**Plug-in surge arrester for the cable of 230 V blind motors**

**Who needs it and why**
- Fitters and owners of motorised outdoor blinds. Lightning surges on long cables destroy the drives.
- It plugs into the existing coupling in the four-core motor cable (neutral, up, down, earth), by hand, with the supply off.

**What it must do**
- Type 2 to IEC 61643-11; let-through voltage below 1.5 kV.
- Take 4 kA (8/20 µs) on each of neutral, up and down at once.
- Carry 10 A, the rating of the cable run. The supply has a fuse of up to 25 A gG and a fault current of up to 1 kA.
- Lie hidden in the blind box, yet make people in the room aware when it is worn out. The blind must still go up.
- Never be opened; a worn unit is exchanged whole.

**What it fits**
- Rectangular three-pole-and-earth couplings, STAK 3 (supply side, female) and STAS 3 (motor side, male).
- Nose 18.8 x 10.3 x 14 mm, keyed; 2 mm pins at 6.5 mm pitch; earth blade 14 x 1 mm, centred 4.5 mm below the pins. Earth makes first.
- The supply half has a 2.4 mm face gasket and two locking studs, 3.2 mm thick with 4 mm heads, 6.4 mm behind its face and 30.6 mm over the heads.
- The motor half brings its own stirrup, which needs the same studs on our side.

**Limits**
- Locked, over everything: 190 x 45 x 40 mm.
- At most 150 g, as it may hang on the cable.
- Holds against a cable pull of 40 N; locks with at most 40 N from the thumb.
- Outdoors, IP54 when coupled, -20 to +70 °C.

**Volume**
- 30,000 a year.

## Design

**What a worn arrester may and may not do**

I start with the end of its life, because that shapes the circuit. Up and down each get a varistor to neutral. I choose 275 V types, since 230 V plus 10% is 253 V, and 14 mm squares rated 8 kA against the 4 kA asked. Neutral to earth could have a third varistor, but that path has to carry all three conductors at once, 3 x 4 = 12 kA, which is more than the 8 kA of such a varistor. I take a 600 V gas discharge tube rated 20 kA, which insulates until it fires.

An ageing varistor heats up, so each has a thermal fuse bonded to its face. If a fuse cut the motor's line in both directions, a worn unit could leave the blind stuck down. So the up varistor's 145 °C fuse sits only in that varistor's own branch: when it opens, the motor still runs up. In the down line a 130 °C fuse sits ahead of the varistor and cuts the varistor and the downward travel together. A second fuse, 145 °C, lies between that varistor and the motor, whose capacitor could otherwise go on feeding it. All three are rated for 5 kA surges.

A lamp would be useless inside a blind box, so the alarm is a piezo buzzer. A sound hole would spoil IP54. Instead the roof is thinned from 2.5 mm to about 1.2 mm over a 20 mm disc.

**Fitting it between two couplings**

One layout is a box with two short cable tails. The body needs 99 mm, which leaves 91 mm of the 190 for two coupling bodies and two bends of four-core cable. That is too tight, and it adds two cable glands. I build the coupling faces into the ends of a rigid body instead. The supply's half is female, so our pins face the supply and are dead once unplugged.

The varistors are 16.5 mm square over their coating. Laid flat they would take 33 of the 60 mm between the wire pads. Standing across the board, with their fuses against them, they take 22 mm (9.4 + 12.8). Their tops are 27.1 mm above the underside, about 2.8 mm below the roof. This sets the body's height at 33 mm; the 32 mm board sets its width at 38 mm.

The contacts could be soldered straight to the board. But polycarbonate grows more than copper: (65 - 17) x 10⁻⁶ x 107 mm between the contacts' backs x 90 K is 0.5 mm, and every plugging would push on the joints as well. So eight short 1.5 mm² wires run in loops from contacts to board. Their PTFE insulation stands the soldering iron and is only 2.1 mm across, so it bends tightly. It is etched so that resin holds it.

**Keeping water out and the contacts in**

Screwed shells with a seal would need bosses beside the 32 mm board. Two 6 mm bosses make the body 50 mm wide, over the 45 mm limit. Nobody opens the unit, so I weld the shells ultrasonically along one closed bead.

A seam through the necks would cut across the seats of the coupling faces. The upper shell therefore carries both necks whole, and its end walls reach down to 1.4 mm above the underside. The lower shell is a plain tray. Both are flame-retardant polycarbonate, injection moulded at this volume, with 1° of draft. The upper needs side slides for its pivot studs and end cores for its necks; the lower needs neither.

The coupling faces are separate inserts in glass-filled PBT. Their pole bores are wider behind than in front, so as one piece with the shell the cores would have to withdraw lengthwise into the body. Made separately, each is moulded along its axis and snaps into its neck.

Polyurethane poured behind each insert seals it and takes the push of plugging. Filling the whole body would also seal it, but some 70 cm³ at 1.1 g/cm³ adds 77 g to roughly 100 g of parts, which breaks the 150 g limit. It would smother the buzzer too.

The pins are turned brass; the sleeves are turned phosphor bronze, slit into four tines. Their crimp barrels are blind, so resin can't creep through. The earth blade at the plug end is stamped brass, and the earth spring at the socket end stamped bronze. Pin and blade stand 3.0 mm apart in air, which I take as the least for mains to earth. The brief's sizes fix this gap and leave nothing for tolerances, so its smallest value has to be worked out before release. The blade's tip is 2.5 mm ahead of the pins', and the spring's crest lies slightly ahead of the sleeves' mouths, so earth makes more than 2.5 mm early.

**Locking by thumb**

The supply's half offers only studs, so we bring the stirrup. It is 0.8 mm carbon steel strip, stamped and hardened, because its arms must spring 1.9 mm a side over the pivot studs without staying bent. Its hooks ride over a hump before they seat, so the gasket's springback holds the lock shut. A narrow bead round our plug's well presses 0.6 mm into the mate's 2.4 mm gasket, 25%. A flat face would need far more force. I estimate 50 N for the bead.

With 40 N of cable pull the pair of studs carries 90 N, 45 N each. The motor's stirrup pulls on our moulded studs about 1.6 mm out from the neck: 45 x 1.6 / 3.2 mm³ is about 23 MPa. The notch at the root raises that to some 34 MPa, over half of polycarbonate's yield, and heat and lasting load lower what it bears. Our own EPDM gasket seals the motor end.

**Order of assembly**

1. Solder the board's parts, fuses last and with heat shunts. Bond the fuses to the varistors.
2. Push each earth contact into its insert from the front and solder its wire. Crimp the poles and push them in from behind.
3. Snap the inserts into the upper shell and pot one neck at a time, with a dummy mate holding the contacts in line.
4. With the shell on its roof, hold the board up to 26 mm off its place and solder the eight wires. Varnish it and lower it onto the ribs.
5. Put on the lower shell, whose two pegs locate the board, and weld.
6. Stretch the gasket over the nose, spring the clip on, and test.

**Check against the brief**

- Size: met. Locked it is about 169 x 38 x 33 mm against 190 x 45 x 40, clip tab included.
- Mass: met. My sum of the parts is near 100 g against 150, which leaves room for the missing fuses and buzzer feed; the specified 128 g is to be weighed.
- Surge, 4 kA a conductor: the bought parts are rated above it, but a varistor's peak rating holds for one or two surges, and the Type 2 duty test gives fifteen. Its rating for repeated surges has to be checked first; then the whole is to be tested. So are the 1.5 kV limit, above all from line to earth, where varistor and tube act in series, and the Type 2 approval.
- 10 A: to be tested. The load fuse is the weak spot. I estimate 103 °C in 70 °C surroundings, and it opens near 125 °C. Its maker must allow 103 °C for good, or it needs a cooler place.
- 1 kA behind a 25 A fuse: to be tested. I estimate about 180 °C for a moment in the narrowest board copper.
- Worn-out behaviour: with a varistor that ages slowly the places of the fuses let the blind still go up, provided they open before the varistor shorts: to be tested. One that fails short at once is a miss: at 1 kA the supply's fuse blows in milliseconds, a thermal fuse takes seconds, and the blind can't go up. Before release each varistor needs a fast fuse in its own branch that clears before the supply's and still carries the 4 kA surge; whether one can do both, and fits the board, is to be worked out. The model doesn't have these fast fuses yet. The alarm is a miss too: the buzzer takes at most 24 V, and the parts that feed it from the mains aren't in the program. Before release the board must gain them, switched on when a varistor's fuse opens; ratings and board room are to be worked out. The alarm sounds only while the blind is driven in the worn direction; whether it is heard from inside a blind box is to be tested.
- Earth first: by more than 2.5 mm between faces like our own two; to be tested on bought couplings, whose contact lengths the brief doesn't give.
- Cable pull of 40 N: not shown for the catch studs. Their creep at 70 °C has to be worked out, also with a flat-faced motor coupling; if they fail, they need a larger root fillet or a stronger plastic. The pivot studs are thicker and loaded closer to their root; the hardened hooks are to be tested.
- Thumb force: estimated at 25 N against 40; to be tested.
- IP54 and -20 to +70 °C: to be tested.
- Never opened: met, as the shells are welded. Fitting and exchange by hand need no tools, but rest on the thumb-force test.
- 30,000 a year: the processes suit it, but eight wires a unit are soldered by hand. That is the price of joints that carry no load.

Three more points remain. Both ends are drawn to the brief's coupling sizes, but these come without tolerances, so I want both ends tried on bought couplings before moulds are cut. In the plug's neck the resin grips only 0.7 to 2 mm of wire insulation, so each wire's foot on the board is also bedded in silicone. And springing the clip on takes it to an estimated 1,080 MPa at one corner, against a yield of about 1,300. Whether its arms spring back fully is to be tested.

design.py (build123d, millimetres) builds the pieces and their assembly, and ends with product, the parts list, where each made piece names the folder of its shop programs. Its other words: bodies: what moves as one, the first standing still; joins: how the copies of a body hold; joints: a tree, each at 0 in the pose drawn; holds_by: the pair that keeps a setting, or hand, or load; lifted: off the floor for this move; flexible: thin and springy; stops: copies that meet at the end of a range; order: each copy with the way it comes from, and how far; show: about six seconds of the product at work; yearly: how many are made in a year; spec: the ratings, loads, sizes and flows of such a product; tools: tool points with their payload; harnesses: wires and cables with their ends, holds and runs, cut to length.

FILE: design.py
"""In-line Type 2 surge arrester for 230 V blind motors: socket (motor) toward -x, plug (supply) toward +x."""
from functools import cache
from math import radians, tan

from build123d import *


# Shells
BARREL_X, BARREL_R, HALF_W, HEIGHT, ARCH_R = 0.7, 49.7, 19, 33, 500
SHOULDER_RS, EDGE_R, FOOT_R = (7, 16), 3.5, 3
SEAM_Z, STEP_X, STEP_Z, STEP_DRAFT = 10, 46, 8, 8
BAND_X, BAND_W, BAND_PITCH, BAND_DEPTH = -33.5, 2.7, 5.3, 0.25
DRAFT, CORE_DRAFT, SHUT_OFF = 1, 0.6, 3
WALL, PLAY, APRON_W = 2.5, 0.1, 28.4
TONGUE_T, TONGUE_H, DIRECTOR_H, WELD_L = 1.1, 1.5, 0.3, 95
TONGUE_Y = HALF_W - WALL + TONGUE_T / 2
RIB_X, RIB_Y, RIB_T, CRUSH_H, CRUSH = 37.5, 14, 1.1, 0.4, 0.04
PEG_Y, PEG_HOLE, PEG_H = 11, 2.2, 5.5
MEMBRANE_D, MEMBRANE_T, MEMBRANE_RIM = 20, 1.2, 3.5

# Necks; a bore is (width, bottom, top), a panel (bottom, top, depth)
SOCKET_X, SOCKET_W, SOCKET_TOP = -66.5, 23, 22.2
PLUG_X, PLUG_W, PLUG_TOP = 69.5, 25, 22.8
NECK_Z, NECK_R, BLEND_R, RIM_R = 1.4, 2.5, 1.5, 0.3
PANEL_L, SOCKET_PANELS, PLUG_PANELS = 12.8, ((5.7, 8.6, 0.2), (8.6, 12, 0.35)), ((6.5, 10.5, 0.2),)
STUD_D, STUD_Z, STUD_R, WAIST_D, HEAD_L = 4, 14.5, 0.6, 3.2, 1.2
CATCH_X, CATCH_Y = SOCKET_X + 6.4, 15.3
PIVOT_X, PIVOT_Y, BOSS_D = PLUG_X - 7.7, 15.3, 6.4
SOCKET_SEAT, SOCKET_THROAT = (20.2, 4.4, 20.7), (19.4, 4.9, 19.7)
PLUG_SEAT, PLUG_THROAT, SEAT_R = (22.4, 2.5, 21.4), (21.6, 3.1, 20.3), 1.6
POT_X = STEP_X + 1  # both necks are potted up to here

# Mating faces: STAK 3 (socket) and STAS 3 (plug), three poles and earth
NOSE_L, NOSE_W, NOSE_Z, NOSE_TOP = 14, 18.8, 6.7, 17
NOSE_X = SOCKET_X - NOSE_L
PITCH, POLE_Z = 6.5, 13.8
POLE_YS = (-PITCH, 0, PITCH)  # neutral, up, down
CHANNEL_TOP, CHANNEL_FLOOR, CHANNEL_Z, LOBE_R = 2.4, 0.8, 13.2, 1.6
ENTRY_D, FUNNEL_D, ENTRY_L = 2.4, 3.6, 3.5
SLOT_W, SLOT_H, SLOT_Z = 16.4, 2, 9.5
FINGER_Y, NOTCH_W, KEYWAY_Y, KEYWAY_W, KEYWAY_H = 3.2, 3.6, 6.8, 1.6, 0.9
GASKET_W, GASKET_Z, GASKET_TOP, GASKET_T, GASKET_RS, HEEL_T, HEEL_IN = 22, 4.6, 21, 1.4, (2, 2.5), 1, 0.5
MATE_GAP, SQUEEZED_T = 0.7, 1.8  # between the necks, and of the gasket, when locked
BEAD_W, BEAD_H, BEAD_DRAFT, STRETCH, WELL_PLAY, WELL_WALL = 0.8, 1.1, 8, 0.2, 0.2, 1
FACE_X, WELL_X = PLUG_X + MATE_GAP - SQUEEZED_T - BEAD_H, PLUG_X - NOSE_L - 0.3
FLANGE_T, FLOOR_T, CHAMBER_D, BORE_D, GRIP_D, GRIP_W = 2.5, 4, 3.6, 4.3, 4.12, 0.5
HOLDER_L, HOLDER_Z, HOLDER_TOP, WINDOW_Z, WINDOW_TOP, GATE_W, GATE_SINK = 3, 7, 18, 7.4, 10.2, 4, 0.5
LATCH_Z, LATCH_H, LATCH_TIP, BARB, BARB_L, BARB_H = 8.6, 3.6, 0.8, 0.4, 2, 2.8

# Contacts, each from the back of its crimp barrel
CRIMP_D, CRIMP_L, CUP_D, CUP_L, COLLAR_D, COLLAR_L, LEAD_IN = 2.8, 4.5, 1.8, 4.5, BORE_D - PLAY, 2, 0.1
PIN_D, PIN_L, PIN_ROOT, PIN_TIP = 2, 9.5, 1, 0.6
SLEEVE_D, SLEEVE_L, SLEEVE_BORE, SLEEVE_DEPTH = 3.4, 17, 2.2, 9.5
TINE_D, MOUTH_D, MOUTH_L, SLIT_W, SLIT_L = 2.9, 1.7, 1, 0.5, 9
SHOULDER_Z = CRIMP_L + COLLAR_L
SLEEVE_X, PIN_X = SOCKET_X + FLANGE_T + CRIMP_L, WELL_X - PIN_ROOT - SHOULDER_Z

# Earth contacts, each from its shoulder
BLADE_T, BLADE_W, BLADE_L, BLADE_Z = 1, 14, 12, 9.3
SPRING_T, SPRING_Z, SPRING_R, FINGER_W, FORK_X, FORK_L = 0.5, 9, 1.5, 2.6, SOCKET_X + 1.5, 1.5
SPRING_X, SPRING_W = FORK_X + FORK_L, 2 * FINGER_Y + FINGER_W
FINGER_RUN = (0.6, -13, 3.8, 22, 6.2, -44, 1.8)  # straight, bend, straight, ... from the fork
TANG_W, TANG_L, TOOTH, TOOTH_X, LUG_X, LUG_HOLE = 6, 7.6, 0.25, 1, 5.3, 1.8

# Locking clip, about its pivot with its bridge level; it locks 6 degrees lower, and with no mate is set CLIP_DROOP lower
CLIP_T, CLIP_R, CLIP_Y, CLIP_TOP, CLIP_DROOP, CLIP_SWING = 0.8, 1.2, 14.2, 10.7, 23, (-81, 101)
BRIDGE_X0, BRIDGE_X1, LIP_L, LIP_W = 7.1, 21.4, 0.7, 10
EYE_D, EYE_HOLE, PINCH = 8, 4.2, 0.15  # the arms spring against the bosses by PINCH
NICK_AT, NICK_L, NICK_W, NICK_ANGLE, NICK_DEPTH = (2, 3), 1.4, 0.5, -45, 0.2
TAB_W, TAB_R, TAB_RUN = 10.5, 2, (0.2, 60, 4.2)
SLACK = (EYE_HOLE - STUD_D) / 2
REACH = (PLUG_X - PIVOT_X) + MATE_GAP + (CATCH_X - SOCKET_X) + WAIST_D / 2 - SLACK  # to the back of the mate's studs
HOOK_X0, HOOK_X1, HOOK_Z0, HOOK_Z1, HOOK_RUN = 19.2, 20.5, -5.3, 2.8, (0, 25, 0.85, -25, 1.5)
HUMP, HUMP_Z, RELIEF_H = 0.45, -1.2, 1
ARM = [(0, 0, 0), (0, EYE_D / 2, 0), (1.4, 4.4, 0), (BRIDGE_X0, 7.5, 1.9), (BRIDGE_X0, CLIP_TOP, 0), (BRIDGE_X1, CLIP_TOP, 0),
       (BRIDGE_X1, 2.6, 1), (HOOK_X1, 1.2, 1), (HOOK_X1, HOOK_Z0, 1.7),
       (REACH + 0.3, HOOK_Z0, 1.7), (REACH - HUMP, HUMP_Z, 5), (REACH + 0.1, HOOK_Z1, 0.4),  # lead-in, hump, seat
       (HOOK_X0 + PLAY, HOOK_Z1, 0.5), (HOOK_X0 + PLAY, HOOK_Z1 + RELIEF_H, 0.6),  # a relief for the hook's joggle
       (15.5, 5.2, 2), (10, 5, 7), (6.4, 0.4, 1), (3.5, -0.2, 0)]  # x, z, corner radius

# Board and the parts on it
BOARD_L, BOARD_W, BOARD_T, BOARD_R, BOARD_Z, LEAD_OUT = 82, 32, 1.6, 2, 5, 1.5
BOARD_TOP, LEAD_Z = BOARD_Z + BOARD_T, BOARD_Z - LEAD_OUT
MOV_W, MOV_T, MOV_H, MOV_LEGS, MOV_PITCH, MOV_STAGGER, MOV_XS = 16.5, 6, 20.5, 10, 12.5, 2, (22, -22)  # up, down
MOV_Z = MOV_H - MOV_W / 2
FUSE_W, FUSE_H, FUSE_T, FUSE_LEGS, FUSE_PITCH, FUSE_JOG = 8.3, 7.5, 3.4, 5.2, 6.6, 6.6
FUSE_X = (MOV_T + FUSE_T) / 2
FUSES_AT = ((MOV_XS[0] + FUSE_X, FUSE_PITCH / 2), (MOV_XS[1] - FUSE_X, 1.5 * FUSE_PITCH))
LOAD_FUSE_AT = (MOV_XS[1] + FUSE_X, 1.5 * FUSE_PITCH)  # on the down varistor's supply side
TUBE_D, TUBE_L, TUBE_PITCH, TUBE_AT = 8, 6, 8.4, (12, -10.3)
BUZZER_D, BUZZER_H, BUZZER_PITCH, BUZZER_AT, BUZZER_TURN = 14, 7.5, 7.6, (-7, -6.2), 20
BUZZER_SPAN = Vector(BUZZER_PITCH, 0).rotate(Axis.Z, BUZZER_TURN)
LEAD_D, LEAD_HOLE, PEG_SLOT = 1, 1.2, (3.2, PEG_HOLE)

# Stranded wires from the contacts to the board: neutral, up, down, earth. Their thin PTFE bears the iron, and is etched so that resin holds it
AMPS, WIRE, WIRE_COLOURS = 10, "1.5 mm2 PTFE 600 V", ("blue", "black", "brown", "green-yellow")
WIRE_D, WIRE_HOLE, BARE_L, WIRE_X, EARTH_X = 2.1, 1.9, 1, 33, 30
PADS_AT = ((WIRE_X, -6.9), (WIRE_X, 0), (WIRE_X, 6.9), (EARTH_X, -13.6))
WIRE_PADS = {end: [(f"P{n}", net, (out * x, y)) for n, (net, (x, y)) in enumerate(zip(("N", "L_UP", down, "PE"), PADS_AT), first)]
             for end, first, out, down in (("Plug", 1, 1, "L_DOWN"), ("Socket", 5, -1, "L_DOWN_OUT"))}

# The wires' loops, alike at both ends; they reach the board while it is held BOARD_LIFT off its place, with its parts clear of the shell
BOARD_LIFT, LOOP_START, LOOP_FOOT = 26, PIN_X, BOARD_TOP + 3
LOOP_L, LOOP_XS, LOOP_Z = 38, (42.5, 29), 25.5
EARTH_LOOP_L, EARTH_LOOP_X, EARTH_LOOP_Y, EARTH_LOOP_ZS = 43, 41.5, -11, (11, 22.5)
FAR = 40


def slope(angle):
    return tan(radians(angle))


def across(x):
    """The plane across the product at x; a sketch on it is drawn in (y, z)."""
    return Plane.YZ.offset(x)


def window(width, bottom, top, radius=1.2, grow=0):
    with BuildSketch() as sketch:
        with Locations((0, (bottom + top) / 2)):
            RectangleRounded(width + 2 * grow, top - bottom + 2 * grow, radius + grow)
    return sketch.sketch


def rounded(corners):
    """A polygon from (x, y, corner radius)."""
    with BuildSketch() as sketch:
        with BuildLine():
            Polyline([corner[:2] for corner in corners], close=True)
        make_face()
        for x, y, radius in corners:
            if radius:
                fillet(sketch.vertices().sort_by_distance((x, y, 0))[0], radius)
    return sketch.sketch


def bent(run, thickness, radius):
    """The edge view of a strip that starts at the origin along +x: straight, bend to the left, straight, ..."""
    with BuildSketch() as sketch:
        with BuildLine():
            at, heading = Vector(), 0
            for k, size in enumerate(run):
                if k % 2:
                    at = JernArc(at, Vector(1, 0).rotate(Axis.Z, heading), radius + thickness / 2, size) @ 1
                    heading += size
                elif size:
                    at = PolarLine(at, size, heading) @ 1
        trace(line_width=thickness)
    return sketch.sketch


@cache
def hull(inset, floor):
    """The body's skin, set in by inset: arched on top, barrel-shaped at the ends, drafted both ways from the seam."""
    with BuildPart() as whole:
        for way, keep in ((1, Keep.TOP), (-1, Keep.BOTTOM)):
            with BuildPart() as half:
                with BuildSketch(Plane.XZ) as side:
                    with Locations(Location((BARREL_X, SEAM_Z), 90)):
                        Circle(BARREL_R - inset)
                    with Locations((0, HEIGHT - ARCH_R)):
                        Circle(ARCH_R - inset, mode=Mode.INTERSECT)
                    split(bisect_by=Plane.ZX.offset(floor))
                    for s, radius in zip((-1, 1), SHOULDER_RS):
                        fillet(side.vertices().sort_by_distance((s * BARREL_R, HEIGHT, 0))[0], radius - inset)
                extrude(amount=HALF_W + 1, both=True)
                for s in (1, -1):
                    split(bisect_by=Plane((0, s * (HALF_W - inset), SEAM_Z), z_dir=(0, -s, -way * slope(DRAFT))))
                fillet([e for e in half.edges() if abs(e.center().Y) > 1 and e.center().Z > floor + 1], EDGE_R - inset)
                split(bisect_by=Plane.XY.offset(SEAM_Z), keep=keep)
    return whole.part


@cache
def tray_hull(inset):
    with BuildPart() as tray:
        add(hull(inset, inset))
        fillet(tray.edges().group_by(Axis.Z)[0], FOOT_R - inset)
    return tray.part


def bands(floor):
    """The three shallow grooves round the body, down to the given skin."""
    with BuildPart() as cut:
        with Locations((BAND_X, 0, SEAM_Z)), GridLocations(BAND_PITCH, 0, 3, 1):
            Box(BAND_W, 3 * HALF_W, 2 * HEIGHT)
        add(floor, mode=Mode.SUBTRACT)
    return cut.part


def bulkhead_x(z):
    return STEP_X - (z - NECK_Z) * slope(DRAFT)


def apron_y(z):
    return APRON_W / 2 + (z - NECK_Z) * slope(SHUT_OFF)


def step_x(z):
    return STEP_X + (SEAM_Z - z) * slope(STEP_DRAFT)


def aprons(play):
    """The room of the upper shell's end walls, which reach down round the necks."""
    with BuildPart() as part:
        for z in (NECK_Z - play, HEIGHT):
            with BuildSketch(Plane.XY.offset(z)), Locations((bulkhead_x(z) - play, 0)):
                Rectangle(BARREL_R, 2 * (apron_y(z) + play), align=(Align.MIN, Align.CENTER))
        loft(ruled=True)
        mirror(about=Plane.YZ)
    return part.part


def over_seam(play):
    """All that lies above the stepped seam."""
    ledge = STEP_Z - play
    with BuildPart() as part:
        with BuildSketch(Plane.XZ):
            add(rounded([(0, SEAM_Z, 0), (STEP_X - play, SEAM_Z, 0), (step_x(ledge) - play, ledge, 0.6),
                         (2 * BARREL_R, ledge, 0), (2 * BARREL_R, 2 * HEIGHT, 0), (0, 2 * HEIGHT, 0)]))
            mirror(about=Plane.YZ)
        extrude(amount=3 * HALF_W, both=True)
        add(aprons(play))
    return part.part


def tongue_outline(play):
    """From the side; its ends run on from the seam's steps."""
    with BuildSketch() as sketch, Locations((0, SEAM_Z)):
        Trapezoid(2 * (STEP_X - PLAY + play), TONGUE_H + play, 90 - STEP_DRAFT, align=(Align.CENTER, Align.MIN))
    return sketch.sketch


def weld_bead():
    """One closed ridge: along the tongues, down the steps and under the aprons. It is an energy director where level, a shear joint where steep."""
    top, ledge, land = SEAM_Z + TONGUE_H, STEP_Z - PLAY, NECK_Z - PLAY
    left, right = BARREL_X - WELD_L / 2, BARREL_X + WELD_L / 2
    end = [(apron_y(land) + PLAY, land), (apron_y(ledge) + PLAY, ledge), (TONGUE_Y, ledge)]
    side = [(s * (step_x(z) - PLAY), TONGUE_Y, z) for s, z in ((-1, ledge), (-1, top), (1, top), (1, ledge))]
    with BuildPart() as bead:
        with BuildLine():
            Polyline((left, 0, land), *[(left, *at) for at in end], *side, *[(right, *at) for at in end[::-1]], (right, 0, land))
        with BuildSketch(Plane.XZ), Locations((left, land)):
            RegularPolygon(DIRECTOR_H, 4)
        sweep(transition=Transition.RIGHT)
        mirror(about=Plane.XZ)
    return bead.part


@cache
def upper_room():
    with BuildPart() as room:
        add(hull(WALL, 0))
        with BuildSketch(Plane.XZ):  # rebate for the tongues
            add(tongue_outline(PLAY))
        extrude(amount=TONGUE_Y + TONGUE_T / 2 + PLAY, both=True)
        add(aprons(0), mode=Mode.SUBTRACT)
    return room.part


def neck_bore(x, seat, depth, throat):
    """The seat for an insert's flange and the throat behind it."""
    inward = -x / abs(x)
    with BuildPart() as bore:
        with BuildSketch(across(x)):
            add(window(*seat, radius=SEAT_R))
        extrude(amount=inward * depth, taper=CORE_DRAFT)
        with BuildSketch(across(x + inward * depth)):
            add(window(*throat))
        extrude(amount=inward * (abs(x) - depth - STEP_X + 1), taper=CORE_DRAFT)
    return bore.part


# A neck is (end, width, top, height of its widest line, panels); the mould parts on the catch studs, to free their heads
NECKS = ((SOCKET_X, SOCKET_W, SOCKET_TOP, STUD_Z, SOCKET_PANELS), (PLUG_X, PLUG_W, PLUG_TOP, SEAM_Z, PLUG_PANELS))
BORES = ((SOCKET_X, SOCKET_SEAT, FLANGE_T, SOCKET_THROAT), (PLUG_X, PLUG_SEAT, PLUG_X - FACE_X + FLANGE_T, PLUG_THROAT))


def studs(x, profile):
    """A pair of studs through a neck, from (radius, y, corner radius) out to the tip."""
    half = [*profile, (0, profile[-1][1], 0)]
    with BuildPart() as part:
        with BuildSketch(Plane((x, 0, STUD_Z))):
            add(rounded([(r, -y, radius) for r, y, radius in half[::-1]] + half))
        revolve(axis=Axis((x, 0, STUD_Z), (0, 1, 0)))
    return part.part


def make_upper_shell():
    boss_y = CLIP_Y - CLIP_T + PINCH
    with BuildPart() as shell:
        add(hull(0, NECK_Z))
        for x, width, top, widest, panels in NECKS:
            low, high = (width / 2 - abs(z - widest) * slope(DRAFT) for z in (NECK_Z, top))
            with BuildSketch(across(x)):
                add(rounded([(low, NECK_Z, 0), (width / 2, widest, 0), (high, top, NECK_R),
                             (-high, top, NECK_R), (-width / 2, widest, 0), (-low, NECK_Z, 0)]))
            extrude(amount=-x / 2)
            fillet([e for e in shell.edges(Select.NEW) if e.center().Z > NECK_Z + 1 and abs(e.center().X) < BARREL_R + 1], BLEND_R)
            fillet([e for e in shell.edges() if abs(e.center().X - x) < PLAY and e.center().Z > NECK_Z + 1], RIM_R)
            for z0, z1, depth in panels:
                with Locations((x, 0, (z0 + z1) / 2)), GridLocations(0, width, 1, 2):
                    Box(2 * PANEL_L, 2 * depth, z1 - z0, mode=Mode.SUBTRACT)
        add(studs(CATCH_X, [(WAIST_D / 2 + STUD_R + PLAY, SOCKET_W / 2 - PLAY, 0), (WAIST_D / 2, SOCKET_W / 2 + PLAY, STUD_R),
                            (WAIST_D / 2, CATCH_Y - HEAD_L, 1), (STUD_D / 2, CATCH_Y - 0.4, 0), (STUD_D / 2, CATCH_Y, 0.2)]))
        add(studs(PIVOT_X, [(BOSS_D / 2, boss_y, 0.3), (STUD_D / 2, boss_y, 0), (STUD_D / 2, PIVOT_Y, STUD_R)]))
        add(bands(hull(BAND_DEPTH, 0)), mode=Mode.SUBTRACT)
        add(over_seam(0), mode=Mode.INTERSECT)
        add(upper_room(), mode=Mode.SUBTRACT)
        for bore in BORES:
            add(neck_bore(*bore), mode=Mode.SUBTRACT)
        with Locations((0, 0, HEIGHT - MEMBRANE_T - PLAY)):  # the roof is thinned over the buzzer
            Cone(MEMBRANE_D / 2 + MEMBRANE_RIM, MEMBRANE_D / 2, WALL - MEMBRANE_T + 2 * PLAY,
                 align=(Align.CENTER, Align.CENTER, Align.MAX), mode=Mode.SUBTRACT)
        with BuildPart():  # ribs whose crush tips hold the board down
            with BuildSketch(Plane((0, RIB_Y + 2, BOARD_TOP + CRUSH_H))), GridLocations(RIB_X, 0, 3, 1):
                Rectangle(RIB_T, 4)
            extrude(amount=HEIGHT, taper=-CORE_DRAFT)
            with Locations((0, RIB_Y + 0.8, BOARD_TOP + (CRUSH_H - CRUSH) / 2)), GridLocations(RIB_X, 0, 3, 1):
                Cone(0.2, 0.45, CRUSH_H + CRUSH)
            with BuildSketch(Plane.XY.offset(BOARD_TOP)), Locations((0, HALF_W)):
                Rectangle(2 * STEP_X, 2 * WALL + 1.5)
            extrude(amount=SEAM_Z + TONGUE_H + 2 * PLAY - BOARD_TOP, taper=SHUT_OFF, mode=Mode.SUBTRACT)
            mirror(about=Plane.XZ)
            add(hull(WALL / 2, 0), mode=Mode.INTERSECT)
    return shell.part


def make_lower_shell():
    with BuildPart() as shell:
        add(tray_hull(0))
        add(bands(tray_hull(BAND_DEPTH)), mode=Mode.SUBTRACT)
        add(tray_hull(WALL), mode=Mode.SUBTRACT)
        add(over_seam(PLAY), mode=Mode.SUBTRACT)
        with BuildSketch(Plane.XZ.offset(TONGUE_Y), Plane.XZ.offset(-TONGUE_Y)):
            add(tongue_outline(0))
        extrude(amount=TONGUE_T / 2, both=True)
        add(weld_bead())
        with BuildSketch(Plane.XY.offset(WALL)), GridLocations(RIB_X, 2 * RIB_Y + 3, 3, 2):  # ribs that carry the board
            Rectangle(RIB_T + 0.3, 3)
        extrude(amount=BOARD_Z - WALL, taper=DRAFT)
        with BuildSketch(Plane((0, PEG_Y, WALL))), GridLocations(2 * RIB_X, 0, 2, 1):  # pegs that take it one way only
            Circle(PEG_HOLE / 2 - PLAY)
        extrude(amount=PEG_H)
        chamfer(shell.edges(Select.LAST).group_by(Axis.Z)[-1], 0.5)
    return shell.part


def nose_outline(grow=0, channel_z=CHANNEL_Z):
    """STAK 3 key: three lobes, of which the first has a square corner."""
    half, top, bottom = NOSE_W / 2 + grow, NOSE_TOP + grow, NOSE_Z - grow
    wide = CHANNEL_TOP / 2 - grow
    narrow = wide - (CHANNEL_TOP - CHANNEL_FLOOR) / 2 * (NOSE_TOP - channel_z) / (NOSE_TOP - CHANNEL_Z)
    corners = [(-half, bottom, 0.3), (half, bottom, 0.3), (half, top, LOBE_R)]
    for y in (PITCH / 2, -PITCH / 2):
        corners += [(y + wide, top, LOBE_R), (y + narrow, channel_z, 0.4), (y - narrow, channel_z, 0.4), (y - wide, top, LOBE_R)]
    return rounded(corners + [(-half, top, 0.3)])


BARB_X = bulkhead_x(LATCH_Z + BARB_H / 2) - PLAY


def latches(root_x, bore):
    """Two arms whose barbs snap out behind the shell's end wall."""
    x, _, depth, (width, _, _) = bore
    out = x / abs(x)
    edge = width / 2 - (abs(x) - depth - BARB_X) * slope(CORE_DRAFT)
    length = abs(root_x) - BARB_X + BARB_L
    root_t = LATCH_TIP + 2 * length * slope(CORE_DRAFT)
    with BuildPart() as arms:
        with BuildSketch(across(root_x)), Locations((edge - 2 * PLAY - root_t / 2, LATCH_Z)):
            Rectangle(root_t, LATCH_H)
        extrude(amount=-out * length, taper=CORE_DRAFT)
        with BuildSketch(Plane((out * BARB_X, edge, LATCH_Z))):
            add(rounded([(0, BARB, 0), (0, -0.6, 0), (-out * BARB_L, -0.6, 0), (-out * 0.3, BARB, 0)]))
        extrude(amount=BARB_H / 2, both=True)
        mirror(about=Plane.XZ)
    return arms.part


def gate_pocket(x, seat):
    """Keeps the gate's stub on a flange's rim clear of the seat."""
    with BuildPart() as pocket, Locations((x, 0, seat[2])):
        Box(FLANGE_T, GATE_W, 2 * GATE_SINK)
    return pocket.part


def poles(d):
    with BuildSketch() as sketch, Locations([(y, POLE_Z) for y in POLE_YS]):
        Circle(d / 2)
    return sketch.sketch


def collar_seats():
    """Clearance bores, each with six crush ribs that grip a contact's collar until the resin has set."""
    with BuildSketch() as sketch:
        add(poles(BORE_D))
        with Locations([(y, POLE_Z) for y in POLE_YS]), PolarLocations(BORE_D / 2, 6, 30):
            Rectangle(GRIP_W, GRIP_W, mode=Mode.SUBTRACT)
        add(poles(GRIP_D))
    return sketch.sketch


def keyways(grow=0):
    with BuildSketch() as sketch, Locations((KEYWAY_Y, NOSE_Z), (-KEYWAY_Y, NOSE_Z)):
        RectangleRounded(KEYWAY_W + 2 * grow, 2 * (KEYWAY_H + grow), 0.3)
    return sketch.sketch


def fork_room():
    """Windows in which the earth spring's fingers bend, and a slit for its fork."""
    with BuildPart() as room:
        with BuildSketch(across(SOCKET_X)), GridLocations(2 * FINGER_Y, 0, 2, 1):
            add(window(FINGER_W + 0.6, WINDOW_Z, WINDOW_TOP, radius=0.2))
        extrude(amount=FORK_X - SOCKET_X)
        with BuildSketch(across(SOCKET_X)), Locations((0, SPRING_Z)):
            Rectangle(SPRING_W + 2 * PLAY, SPRING_T + PLAY)
        extrude(amount=SPRING_X - SOCKET_X)
    return room.part


def make_socket_insert():
    back = SOCKET_X + FLANGE_T
    with BuildPart() as insert:
        with BuildSketch(across(SOCKET_X)):
            add(nose_outline())
        extrude(amount=-NOSE_L, taper=CORE_DRAFT)
        with BuildSketch(across(NOSE_X)):  # earth slot, notches for the spring's fingers, keyways
            with Locations((0, SLOT_Z)):
                SlotOverall(SLOT_W, SLOT_H)
            with Locations((FINGER_Y, NOSE_Z), (-FINGER_Y, NOSE_Z)):
                Rectangle(NOTCH_W, 2 * (SLOT_Z - NOSE_Z))
            add(keyways())
        extrude(amount=NOSE_L, taper=CORE_DRAFT, mode=Mode.SUBTRACT)
        with BuildSketch(across(SOCKET_X)):
            add(window(*SOCKET_SEAT, radius=SEAT_R, grow=-PLAY))
        extrude(amount=FLANGE_T, taper=CORE_DRAFT)
        with BuildSketch(across(back)):  # holds the spring's tang, and parts the poles
            add(window(2 * PITCH - 1, HOLDER_Z, HOLDER_TOP, radius=0.6))
        extrude(amount=HOLDER_L, taper=CORE_DRAFT)
        add(latches(back, BORES[0]))
        add(gate_pocket(SOCKET_X, SOCKET_SEAT), mode=Mode.SUBTRACT)
        add(fork_room(), mode=Mode.SUBTRACT)
        x = back + HOLDER_L
        with BuildSketch(across(x)), Locations((0, SPRING_Z)):
            Rectangle(TANG_W + PLAY, SPRING_T + PLAY)
        extrude(amount=SPRING_X - x, mode=Mode.SUBTRACT)
        for to, bores, draft in ((back, poles(BORE_D), 0), (back - COLLAR_L, collar_seats(), 0),
                                 (NOSE_X + ENTRY_L, poles(CHAMBER_D), CORE_DRAFT), (NOSE_X, poles(ENTRY_D), 0)):
            with BuildSketch(across(x)):
                add(bores)
            extrude(amount=to - x, taper=draft, mode=Mode.SUBTRACT)
            x = to
        with BuildSketch(across(NOSE_X)):
            add(poles(FUNNEL_D))
        extrude(amount=(FUNNEL_D - ENTRY_D) / 2 + PLAY, taper=45, mode=Mode.SUBTRACT)
    return insert.part


def make_plug_insert():
    floor, back = WELL_X - PIN_ROOT, WELL_X - FLOOR_T
    with BuildPart() as insert:
        with BuildSketch(across(FACE_X)):
            add(window(*PLUG_SEAT, radius=SEAT_R, grow=-PLAY))
        extrude(amount=-FLANGE_T, taper=CORE_DRAFT)
        with BuildSketch(across(FACE_X)):
            add(window(NOSE_W, NOSE_Z, NOSE_TOP, radius=0.2, grow=WELL_PLAY + WELL_WALL))
        extrude(amount=floor - FACE_X, taper=CORE_DRAFT)
        with BuildSketch(across(floor)):  # one block round the collars and the blade's tang
            add(window(2 * PITCH - 1, HOLDER_Z, POLE_Z, radius=0.6))
            with Locations((0, POLE_Z)):
                SlotCenterToCenter(2 * PITCH, BORE_D + 3)
        extrude(amount=back - floor, taper=CORE_DRAFT)
        with BuildSketch(across(FACE_X)):  # a narrow bead squeezes the mate's gasket with about 50 N
            add(window(NOSE_W, NOSE_Z, NOSE_TOP, radius=0.2, grow=WELL_PLAY + PLAY + BEAD_W))
            add(window(NOSE_W, NOSE_Z, NOSE_TOP, radius=0.2, grow=WELL_PLAY + PLAY), mode=Mode.SUBTRACT)
        extrude(amount=BEAD_H, taper=BEAD_DRAFT)
        add(latches(floor, BORES[1]))
        add(gate_pocket(FACE_X, PLUG_SEAT), mode=Mode.SUBTRACT)
        with BuildSketch(across(FACE_X)):  # STAS 3 well, with keys for the nose's channels and keyways
            add(nose_outline(WELL_PLAY, CHANNEL_Z + 1.3))
            add(keyways(-WELL_PLAY - NOSE_L * slope(CORE_DRAFT)), mode=Mode.SUBTRACT)
        extrude(amount=WELL_X - FACE_X, taper=CORE_DRAFT, mode=Mode.SUBTRACT)
        with BuildSketch(across(WELL_X)):
            add(poles(PIN_D + PLAY))
            with Locations((0, BLADE_Z)):
                Rectangle(TANG_W + PLAY, BLADE_T + PLAY)
        extrude(amount=-FLOOR_T, mode=Mode.SUBTRACT)
        for x, bores in ((floor, collar_seats()), (floor - COLLAR_L, poles(BORE_D))):
            with BuildSketch(across(x)):
                add(bores)
            extrude(amount=back - x, mode=Mode.SUBTRACT)
    return insert.part


def make_gasket():
    """40 Shore A, as moulded: the nose stretches it by STRETCH all round, and the locked mate squeezes it to SQUEEZED_T."""
    with BuildPart() as gasket:
        for x, thick, inset in ((0, HEEL_T, HEEL_IN + STRETCH), (-HEEL_T, GASKET_T, STRETCH)):
            half, low, high = GASKET_W / 2 - inset, GASKET_Z + inset, GASKET_TOP - inset
            r_low, r_high = (radius - inset for radius in GASKET_RS)
            with BuildSketch(across(x)):
                add(rounded([(-half, low, r_low), (half, low, r_low), (half, high, r_high), (-half, high, r_high)]))
                add(nose_outline(-STRETCH), mode=Mode.SUBTRACT)
            extrude(amount=-thick)
    return gasket.part


def drilled(d, z, way):
    """The floor of a drilled hole at z, from its wall to its point."""
    return [(d / 2, z), (0, z + way * d / 2 / slope(70))]


# A blind crimp barrel, and a collar that seats on a shoulder of the insert and is backed by the resin
CRIMP_END = [*drilled(CUP_D, CUP_L, 1)[::-1], (CUP_D / 2, 0), (CRIMP_D / 2, 0), (CRIMP_D / 2, CRIMP_L), (COLLAR_D / 2, CRIMP_L),
             (COLLAR_D / 2, SHOULDER_Z - 4 * LEAD_IN), (COLLAR_D / 2 - LEAD_IN, SHOULDER_Z)]


def make_pin():
    tip = SHOULDER_Z + PIN_ROOT + PIN_L
    with BuildPart() as pin:
        with BuildSketch(Plane.XZ):
            Polygon(*CRIMP_END, (PIN_D / 2, SHOULDER_Z), (PIN_D / 2, tip - PIN_TIP), (PIN_D / 2 - PIN_TIP * slope(30), tip), (0, tip), align=None)
        revolve()
    return pin.part


def make_sleeve():
    """Its mouth is 0.3 narrower than the pin, on which each of the four tapered tines presses with 1.6 N."""
    root, lip = SLEEVE_L - SLIT_L, SLEEVE_L - MOUTH_L
    with BuildPart() as sleeve:
        with BuildSketch(Plane.XZ):
            Polygon(*CRIMP_END, (SLEEVE_D / 2, SHOULDER_Z), (SLEEVE_D / 2, root), (TINE_D / 2, SLEEVE_L),
                    (MOUTH_D / 2 + 2 * LEAD_IN, SLEEVE_L), (MOUTH_D / 2, SLEEVE_L - 2 * LEAD_IN),
                    *drilled(MOUTH_D, SLEEVE_L - SLEEVE_DEPTH, -1), align=None)
        revolve()
        with BuildSketch(Plane.XY.offset(root)):
            Circle(SLEEVE_BORE / 2)
        extrude(amount=lip - root, mode=Mode.SUBTRACT)
        with Locations((0, 0, SLEEVE_L)), PolarLocations(0, 2, angular_range=180):
            Box(SLIT_W, COLLAR_D, 2 * SLIT_L, mode=Mode.SUBTRACT)
    return sleeve.part


# Half outlines of the earth contacts. Each goes in from the front, tang first: plugging seats its shoulder, and its teeth bite against unplugging
TANG = [(0, TANG_W / 2), (TOOTH_X, TANG_W / 2), (TOOTH_X, TANG_W / 2 + TOOTH), (TOOTH_X + 0.3, TANG_W / 2 + TOOTH), (TOOTH_X + 1, TANG_W / 2),
        (TANG_L - 1, TANG_W / 2), (TANG_L, TANG_W / 2 - 1)]
BLADE_PLAN = [(-BLADE_L, BLADE_W / 2 - 1), (1 - BLADE_L, BLADE_W / 2), (0, BLADE_W / 2), *TANG]
SPRING_PLAN = [(-FORK_L, SPRING_W / 2), (0, SPRING_W / 2), *TANG]


def both_sides(half):
    return [(x, -y) for x, y in half] + half[::-1]


def earth_plate(plan, thickness):
    """The earth wire is hooked from below through the hole in its tang, soldered, and cropped flush."""
    with BuildPart() as plate:
        with BuildSketch():
            Polygon(*both_sides(plan), align=None)
            with Locations((LUG_X, 0)):
                Circle(LUG_HOLE / 2, mode=Mode.SUBTRACT)
        extrude(amount=thickness / 2, both=True)
    return plate.part


def make_earth_blade():
    return earth_plate(BLADE_PLAN, BLADE_T)


def make_earth_spring():
    """The crests of its two fingers stand 0.5 into the path of the mate's blade."""
    with BuildPart() as spring:
        add(earth_plate(SPRING_PLAN, SPRING_T))
        for y in (FINGER_Y, -FINGER_Y):
            with BuildSketch(Plane((-FORK_L, y, 0), x_dir=(-1, 0, 0), z_dir=(0, 1, 0))):
                add(bent(FINGER_RUN, SPRING_T, SPRING_R))
            extrude(amount=FINGER_W / 2, both=True)
    return spring.part


PINS_AT = [Location((PIN_X, y, POLE_Z), (0, 90, 0)) for y in POLE_YS]
SLEEVES_AT = [Location((SLEEVE_X, y, POLE_Z), (0, -90, 0)) for y in POLE_YS]
BLADE_AT, SPRING_AT = Location((WELL_X, 0, BLADE_Z), (0, 0, 180)), Location((SPRING_X, 0, SPRING_Z))
SOCKET_WIRES = [*[(SLEEVE_X, y, POLE_Z) for y in POLE_YS], (SPRING_X + LUG_X, 0, SPRING_Z - (SPRING_T + WIRE_D) / 2)]
PLUG_WIRES = [*[(PIN_X, y, POLE_Z) for y in POLE_YS], (WELL_X - LUG_X, 0, BLADE_Z - (BLADE_T + WIRE_D) / 2)]


def potting(bore, wires, insert, earth):
    """Poured with the shell on end. Collars and tang dam it; it seals them and the flange, and takes the push of plugging."""
    x, _, depth, throat = bore
    out = x / abs(x)
    with BuildPart() as resin:
        with BuildSketch(across(x - out * depth)):
            add(window(*throat))
        extrude(amount=out * (POT_X + depth) - x, taper=CORE_DRAFT)
        add([insert, earth], mode=Mode.SUBTRACT)
        with BuildSketch(*[Plane(start, z_dir=(-out, 0, 0)) for start in wires]):
            Circle(WIRE_D / 2)
        extrude(amount=FAR, mode=Mode.SUBTRACT)
        for along, d in ((0, CRIMP_D), (CRIMP_L, BORE_D)):
            with BuildSketch(across(wires[0][0] + out * along)):
                add(poles(d))
            extrude(amount=out * FAR, mode=Mode.SUBTRACT)
    return resin.solids().sort_by_distance((0, 0, POLE_Z))[0]


def tang_room(thickness):
    return earth_plate([(0, (TANG_W + PLAY) / 2), (TANG_L - 1, (TANG_W + PLAY) / 2), TANG[-1]], thickness + PLAY)


def make_socket_potting():
    return potting(BORES[0], SOCKET_WIRES, make_socket_insert(), SPRING_AT * tang_room(SPRING_T))


def make_plug_potting():
    return potting(BORES[1], PLUG_WIRES, make_plug_insert(), BLADE_AT * tang_room(BLADE_T))


def arm_outline():
    with BuildSketch() as sketch:
        add(rounded(ARM[::-1]))
        Circle(EYE_D / 2)
    return sketch.sketch


def make_clip():
    """The mate's studs ride over the humps of its hooks into the seats, which draw the bridge down on the mate."""
    with BuildPart() as clip:
        with BuildSketch(Plane.YZ):
            add(window(2 * CLIP_Y, -FAR, CLIP_TOP, CLIP_R + CLIP_T))
            add(window(2 * CLIP_Y, -FAR, CLIP_TOP, CLIP_R + CLIP_T, -CLIP_T), mode=Mode.SUBTRACT)
        extrude(amount=FAR, both=True)
        with Locations((HOOK_X0, 0, HOOK_Z1 + RELIEF_H / 2)):
            Box(HOOK_X0 / 3, FAR, FAR, align=(Align.MAX, Align.CENTER, Align.MAX), mode=Mode.SUBTRACT)
        with BuildPart():  # the hooks' edges are joggled inward
            with BuildSketch(Plane((HOOK_X0, CLIP_Y - CLIP_T / 2, HOOK_Z0), x_dir=(-1, 0, 0), z_dir=(0, 0, 1))):
                add(bent(HOOK_RUN, CLIP_T, CLIP_R))
            extrude(amount=HOOK_Z1 + RELIEF_H / 2 - HOOK_Z0)
            mirror(about=Plane.XZ)
        with BuildSketch(Plane.XZ):
            add(arm_outline())
            Circle(EYE_HOLE / 2, mode=Mode.SUBTRACT)
        extrude(amount=FAR, both=True, mode=Mode.INTERSECT)
        with BuildSketch(Plane((BRIDGE_X0, 0, CLIP_TOP))):
            Polygon(*both_sides([(-LIP_L, LIP_W / 2), (0, LIP_W / 2 + LIP_L)]), align=None)
        extrude(amount=-CLIP_T)
        for y in (CLIP_Y, -CLIP_Y):
            with BuildSketch(Plane.XZ.offset(y)), Locations(NICK_AT):
                Rectangle(NICK_L, NICK_W, NICK_ANGLE)
            extrude(amount=NICK_DEPTH, both=True, mode=Mode.SUBTRACT)
        with BuildPart() as tab:
            with BuildSketch(Plane.XZ), Locations((BRIDGE_X1, CLIP_TOP - CLIP_T / 2)):
                add(bent(TAB_RUN, CLIP_T, CLIP_R))
            extrude(amount=TAB_W / 2, both=True)
            fillet(tab.faces().sort_by(Axis.Z)[-1].edges().sort_by(SortBy.LENGTH)[:2], TAB_R)
    return clip.part


def pair(at, dx, dy):
    return [(at[0] + s * dx / 2, at[1] + s * dy / 2) for s in (1, -1)]


LEADS = {"RV1": pair((MOV_XS[0], 0), MOV_STAGGER, MOV_PITCH), "RV2": pair((MOV_XS[1], 0), MOV_STAGGER, MOV_PITCH),
         "F1": pair(FUSES_AT[0], 0, FUSE_PITCH), "F2": pair(FUSES_AT[1], 0, FUSE_PITCH), "F3": pair(LOAD_FUSE_AT, 0, FUSE_PITCH),
         "GDT1": pair(TUBE_AT, 0, TUBE_PITCH), "BZ1": pair(BUZZER_AT, BUZZER_SPAN.X, BUZZER_SPAN.Y)}


def make_board():
    with BuildPart() as board:
        with BuildSketch():
            RectangleRounded(BOARD_L, BOARD_W, BOARD_R)
            with Locations([at for pads in WIRE_PADS.values() for _, _, at in pads]):
                Circle(WIRE_HOLE / 2, mode=Mode.SUBTRACT)
            with Locations(sum(LEADS.values(), [])):
                Circle(LEAD_HOLE / 2, mode=Mode.SUBTRACT)
            with Locations((RIB_X, PEG_Y)):
                Circle(PEG_HOLE / 2, mode=Mode.SUBTRACT)
            with Locations((-RIB_X, PEG_Y)):  # a slot lets the shell grow with heat
                SlotOverall(*PEG_SLOT, mode=Mode.SUBTRACT)
        extrude(amount=BOARD_T)
    return board.part


def lead(y, *corners):
    """A part's wire from under the board at y, up through corners (y, z)."""
    with BuildPart() as wire:
        with BuildLine(Plane.YZ):
            start = (y, LEAD_Z - BOARD_TOP)
            FilletPolyline(start, *corners, radius=LEAD_D) if corners[1:] else Line(start, *corners)
        with BuildSketch(Plane((0, *start))):
            Circle(LEAD_D / 2)
        sweep()
    return wire.part


def make_varistor():
    with BuildPart() as varistor:
        with Locations((0, 0, MOV_Z)):
            Box(MOV_T, MOV_W, MOV_W)
        fillet(varistor.edges(), 1.5)
        for s in (1, -1):
            y, leg = s * MOV_PITCH / 2, s * MOV_LEGS / 2
            add(Pos(X=s * MOV_STAGGER / 2) * lead(y, (y, 0.8), (leg, 3), (leg, MOV_Z)))
    return varistor.part


def make_thermal_fuse():
    with BuildPart() as fuse:
        with Locations((0, -FUSE_JOG, MOV_Z + 1)):
            Box(FUSE_T, FUSE_W, FUSE_H)
        fillet(fuse.edges().filter_by(Axis.Z), 0.8)
        for s in (1, -1):
            y, leg = s * FUSE_PITCH / 2, s * FUSE_LEGS / 2 - FUSE_JOG
            add(lead(y, (y, 1), (leg, 6), (leg, MOV_Z)))
    return fuse.part


def make_gas_tube():
    with BuildPart() as tube:
        z = TUBE_D / 2 + 1.5
        with Locations((0, 0, z)):
            Cylinder(TUBE_D / 2, TUBE_L, rotation=(90, 0, 0))
        for y in (TUBE_PITCH / 2, -TUBE_PITCH / 2):
            add(lead(y, (y, z), (y / 2, z)))
    return tube.part


def make_buzzer():
    with BuildPart() as buzzer:
        with BuildSketch():
            Circle(BUZZER_D / 2)
        extrude(amount=BUZZER_H)
        with Locations((0, 0, BUZZER_H)):
            Hole(1, 1)
        with BuildSketch(), GridLocations(BUZZER_PITCH, 0, 2, 1):
            Circle(LEAD_D / 2)
        extrude(amount=LEAD_Z - BOARD_TOP)
    return buzzer.part

if __name__ == "__main__":
    pin, sleeve, varistor, thermal_fuse = make_pin(), make_sleeve(), make_varistor(), make_thermal_fuse()
    assembly = Compound(children=[
        Location() * make_upper_shell(),  # Upper shell-1
        Location() * make_lower_shell(),  # Lower shell-1
        Location() * make_socket_insert(),  # Socket insert-1
        Location() * make_plug_insert(),  # Plug insert-1
        Location((SOCKET_X, 0, 0)) * make_gasket(),  # Face gasket-1
        Location((PIVOT_X, 0, STUD_Z), (0, CLIP_DROOP, 0)) * make_clip(),  # Locking clip-1
        *[at * pin for at in PINS_AT],  # Contact pin
        *[at * sleeve for at in SLEEVES_AT],  # Contact sleeve
        BLADE_AT * make_earth_blade(),  # Earth blade-1
        SPRING_AT * make_earth_spring(),  # Earth spring-1
        Location() * make_socket_potting(),  # Socket potting-1
        Location() * make_plug_potting(),  # Plug potting-1
        Location((0, 0, BOARD_Z)) * make_board(),  # Circuit board-1
        *[Location((x, 0, BOARD_TOP)) * varistor for x in MOV_XS],  # Varistor
        *[Location((*at, BOARD_TOP)) * thermal_fuse for at in FUSES_AT],  # Thermal fuse
        Location((*LOAD_FUSE_AT, BOARD_TOP)) * make_thermal_fuse(),  # Load fuse-1
        Location((*TUBE_AT, BOARD_TOP)) * make_gas_tube(),  # Gas discharge tube-1
        Location((*BUZZER_AT, BOARD_TOP), BUZZER_TURN) * make_buzzer(),  # Buzzer-1
    ])

POLES = (1, 2, 3)
ON_BOARD = ["Buzzer-1", "Gas discharge tube-1", "Varistor-1", "Varistor-2", "Thermal fuse-1", "Thermal fuse-2", "Load fuse-1"]
ENDS = (("Socket", "Contact sleeve", "Earth spring-1", 1), ("Plug", "Contact pin", "Earth blade-1", -1))


def end_joins(end, contact, earth, _):
    insert, contacts = f"{end} insert-1", [earth, *(f"{contact}-{n}" for n in POLES)]
    return [[insert, "Upper shell-1", "snap"], *[[copy, insert, "press"] for copy in contacts],
            *[[f"{end} potting-1", copy, "glue"] for copy in ("Upper shell-1", insert, *contacts)]]


def end_steps(end, contact, earth, back):
    """The poles go in crimped to their wires. A dummy mate holds the insert home and the contacts in line while the resin sets."""
    return [{"group": end, "steps": [{"put": [f"{end} insert-1"]}, {"put": [earth], "from": [-back, 0, 0], "travel": 30},
                                     {"put": [f"{contact}-{n}" for n in POLES], "from": [back, 0, 0], "travel": 40}]},
            {"put": [f"@{end}"], "from": [-back, 0, 0], "travel": 40}, {"put": [f"{end} potting-1"], "in_place": "poured"}]


def loop(net, start, pad):
    """A wire's free length and the corners that it is bent round. The poles arch side by side; earth passes under neutral, and comes taut last."""
    (_, y, z), out = start, pad[0] / abs(pad[0])
    if net == "PE":
        x = out * EARTH_LOOP_X
        return [EARTH_LOOP_L, (x, y, z), *[(x, EARTH_LOOP_Y, high) for high in EARTH_LOOP_ZS], (*pad, EARTH_LOOP_ZS[1])]
    return [LOOP_L, (out * LOOP_XS[0], y, z), *[(out * x, y, LOOP_Z) for x in LOOP_XS], (*pad, LOOP_FOOT)]


def harness(end, contact, earth, back, starts):
    """Four single wires, crimped in the poles and soldered to the earth tang, then potted; their other ends are soldered through the board."""
    ends, holds, runs, wires, resin = {}, {}, [], [], f"{end} potting-1"
    for n, (start, (pad, net, at), colour) in enumerate(zip(starts, WIRE_PADS[end], WIRE_COLOURS), 1):
        if net == "PE":
            terminal, bare = {"on": earth, "by": "solder", "after": earth}, BARE_L
        else:
            terminal, bare = {"on": f"{end} insert-1", "drawn": f"{contact}-{n}", "by": "crimp contact"}, 0
        ends[net] = {**terminal, "at": start, "out": [back, 0, 0]}
        ends[pad] = {"board": "Circuit board-1", "ref": pad, "out": [0, 0, 1]}  # its foot is bedded in neutral-cure silicone
        via = [net]
        if end == "Socket":  # in the plug's neck the resin covers little more than the joints
            holds[f"resin {n}"] = {"by": resin, "after": resin, "at": [-LOOP_START, *start[1:]], "along": [back, 0, 0]}
            via += [round(abs(start[0]) - bare - LOOP_START, 1), f"resin {n}"]
        runs.append({"via": [*via, *loop(net, start, at), pad], "dressed": True})
        wires.append([net, f"{net}.1", f"{pad}.1", f"{WIRE} {colour}", AMPS])
    return {"name": end, "after": f"{contact}-{POLES[-1]}", "ends": ends, "holds": holds, "runs": runs, "wires": wires}


product = {
    "name": "In-line Type 2 surge arrester for blind motors",
    "yearly": 30000,
    "pieces": {
        "Upper shell": {"folder": "upper_shell", "material": "PC V0", "finish": "black plastic"},
        "Lower shell": {"folder": "lower_shell", "material": "PC V0", "finish": "black plastic"},
        "Socket insert": {"folder": "socket_insert", "material": "PBT-GF30 V0", "finish": "black plastic"},
        "Plug insert": {"folder": "plug_insert", "material": "PBT-GF30 V0", "finish": "black plastic"},
        "Face gasket": {"folder": "gasket", "material": "rubber EPDM", "finish": "black rubber"},
        "Locking clip": {"folder": "clip", "material": "steel C45", "finish": "zinc steel", "flexible": True},
        "Contact pin": {"folder": "pin", "material": "brass C360", "finish": "tin"},
        "Contact sleeve": {"folder": "sleeve", "material": "phosphor bronze", "finish": "tin"},
        "Earth blade": {"folder": "earth_blade", "material": "brass C260", "finish": "tin"},
        "Earth spring": {"folder": "earth_spring", "material": "phosphor bronze", "finish": "bronze", "flexible": True},  # spring-hard CuSn6
        "Socket potting": {"folder": "socket_potting", "material": "cast polyurethane", "finish": "black plastic"},
        "Plug potting": {"folder": "plug_potting", "material": "cast polyurethane", "finish": "black plastic"},
        "Circuit board": {"folder": "board", "material": "FR4", "finish": "green plastic"},
        "Varistor": {"bought": "square varistor 14 x 14, 275 V AC, 8 kA, formed leads", "material": "ceramic ZnO varistor", "finish": "blue plastic", "grams": 4.5},
        "Thermal fuse": {"bought": "radial thermal fuse 145 C, 15 A 250 V, 5 kA surge, formed leads", "finish": "white plastic", "grams": 1},
        "Load fuse": {"bought": "radial thermal fuse 130 C, 15 A 250 V, 5 kA surge, formed leads", "finish": "black plastic", "grams": 1},
        "Gas discharge tube": {"bought": "gas discharge tube 8 x 6, 600 V, 20 kA", "material": "ceramic Al2O3", "finish": "white plastic", "grams": 1.5},
        "Buzzer": {"bought": "self-driving piezo buzzer 14 x 7.5, 1.5 to 24 V, 1.8 mA at 12 V", "finish": "black plastic", "grams": 1},
    },
    "bodies": {"housing": ["Upper shell-1"], "clip": ["Locking clip-1"]},
    "joins": [["Lower shell-1", "Upper shell-1", "weld"],  # ultrasonic, all round
              *[join for end in ENDS for join in end_joins(*end)],
              *[[copy, "Circuit board-1", "solder"] for copy in ON_BOARD],
              *[[f"Thermal fuse-{n}", f"Varistor-{n}", "glue"] for n in (1, 2)], ["Load fuse-1", "Varistor-2", "glue"],  # heat-conducting silicone
              ["Face gasket-1", "Socket insert-1", "press"]],  # stretched over the nose
    "joints": [{"name": "clip", "type": "hinge", "on": "housing", "moves": "clip", "at": [PIVOT_X, 0, STUD_Z], "axis": [0, -1, 0],
                "range": CLIP_SWING, "lifted": True, "holds_by": ["Locking clip-1", "Upper shell-1"]}],
    "stops": [{"joint": "clip", "at": at, "between": ["Locking clip-1", "Upper shell-1"]} for at in CLIP_SWING],
    "harnesses": [harness(*end, starts) for end, starts in zip(ENDS, (SOCKET_WIRES, PLUG_WIRES))],
    "order": [
        {"put": ["Upper shell-1"]},
        *[step for end in ENDS for step in end_steps(*end)],
        {"group": "board", "steps": [{"put": ["Circuit board-1"]}, *[{"put": [copy], "from": [0, 0, 1], "travel": 30} for copy in ON_BOARD]]},
        # held over the upturned shell, the tested board is wired and varnished; the loops are dressed as it goes down on the ribs
        {"put": ["@board"], "from": [0, 0, -1], "travel": BOARD_LIFT},
        {"put": ["Lower shell-1"], "from": [0, 0, -1], "travel": 15},
        {"put": ["Face gasket-1"], "from": [-1, 0, 0], "travel": 18},
        {"put": ["Locking clip-1"], "from": [1, 0, 0], "travel": 20},  # its eyes are sprung over the studs, one after the other
    ],
    "show": [{"move": {"clip": 95}, "seconds": 2}, {"move": {"clip": CLIP_DROOP}, "seconds": 2}, {"move": {"clip": 0}, "seconds": 2}],
    "spec": {"volts": 230, "amps": AMPS, "hz": 50, "ka": 1, "watts_lost": 2.6, "ip": 54, "use": "outdoor", "celsius": [-20, 70], "grams": 128,
             "size": [None, 2 * HALF_W, HEIGHT],
             "mates": [["Socket insert-1", "STAK 3"], ["Plug insert-1", "STAS 3"]],  # sized to fit each other, not to a gauge
             "swap": {"pull": [-1, 0, 0], "grip": "Upper shell-1", "release": "clip", "live": False, "tools": False}},
}
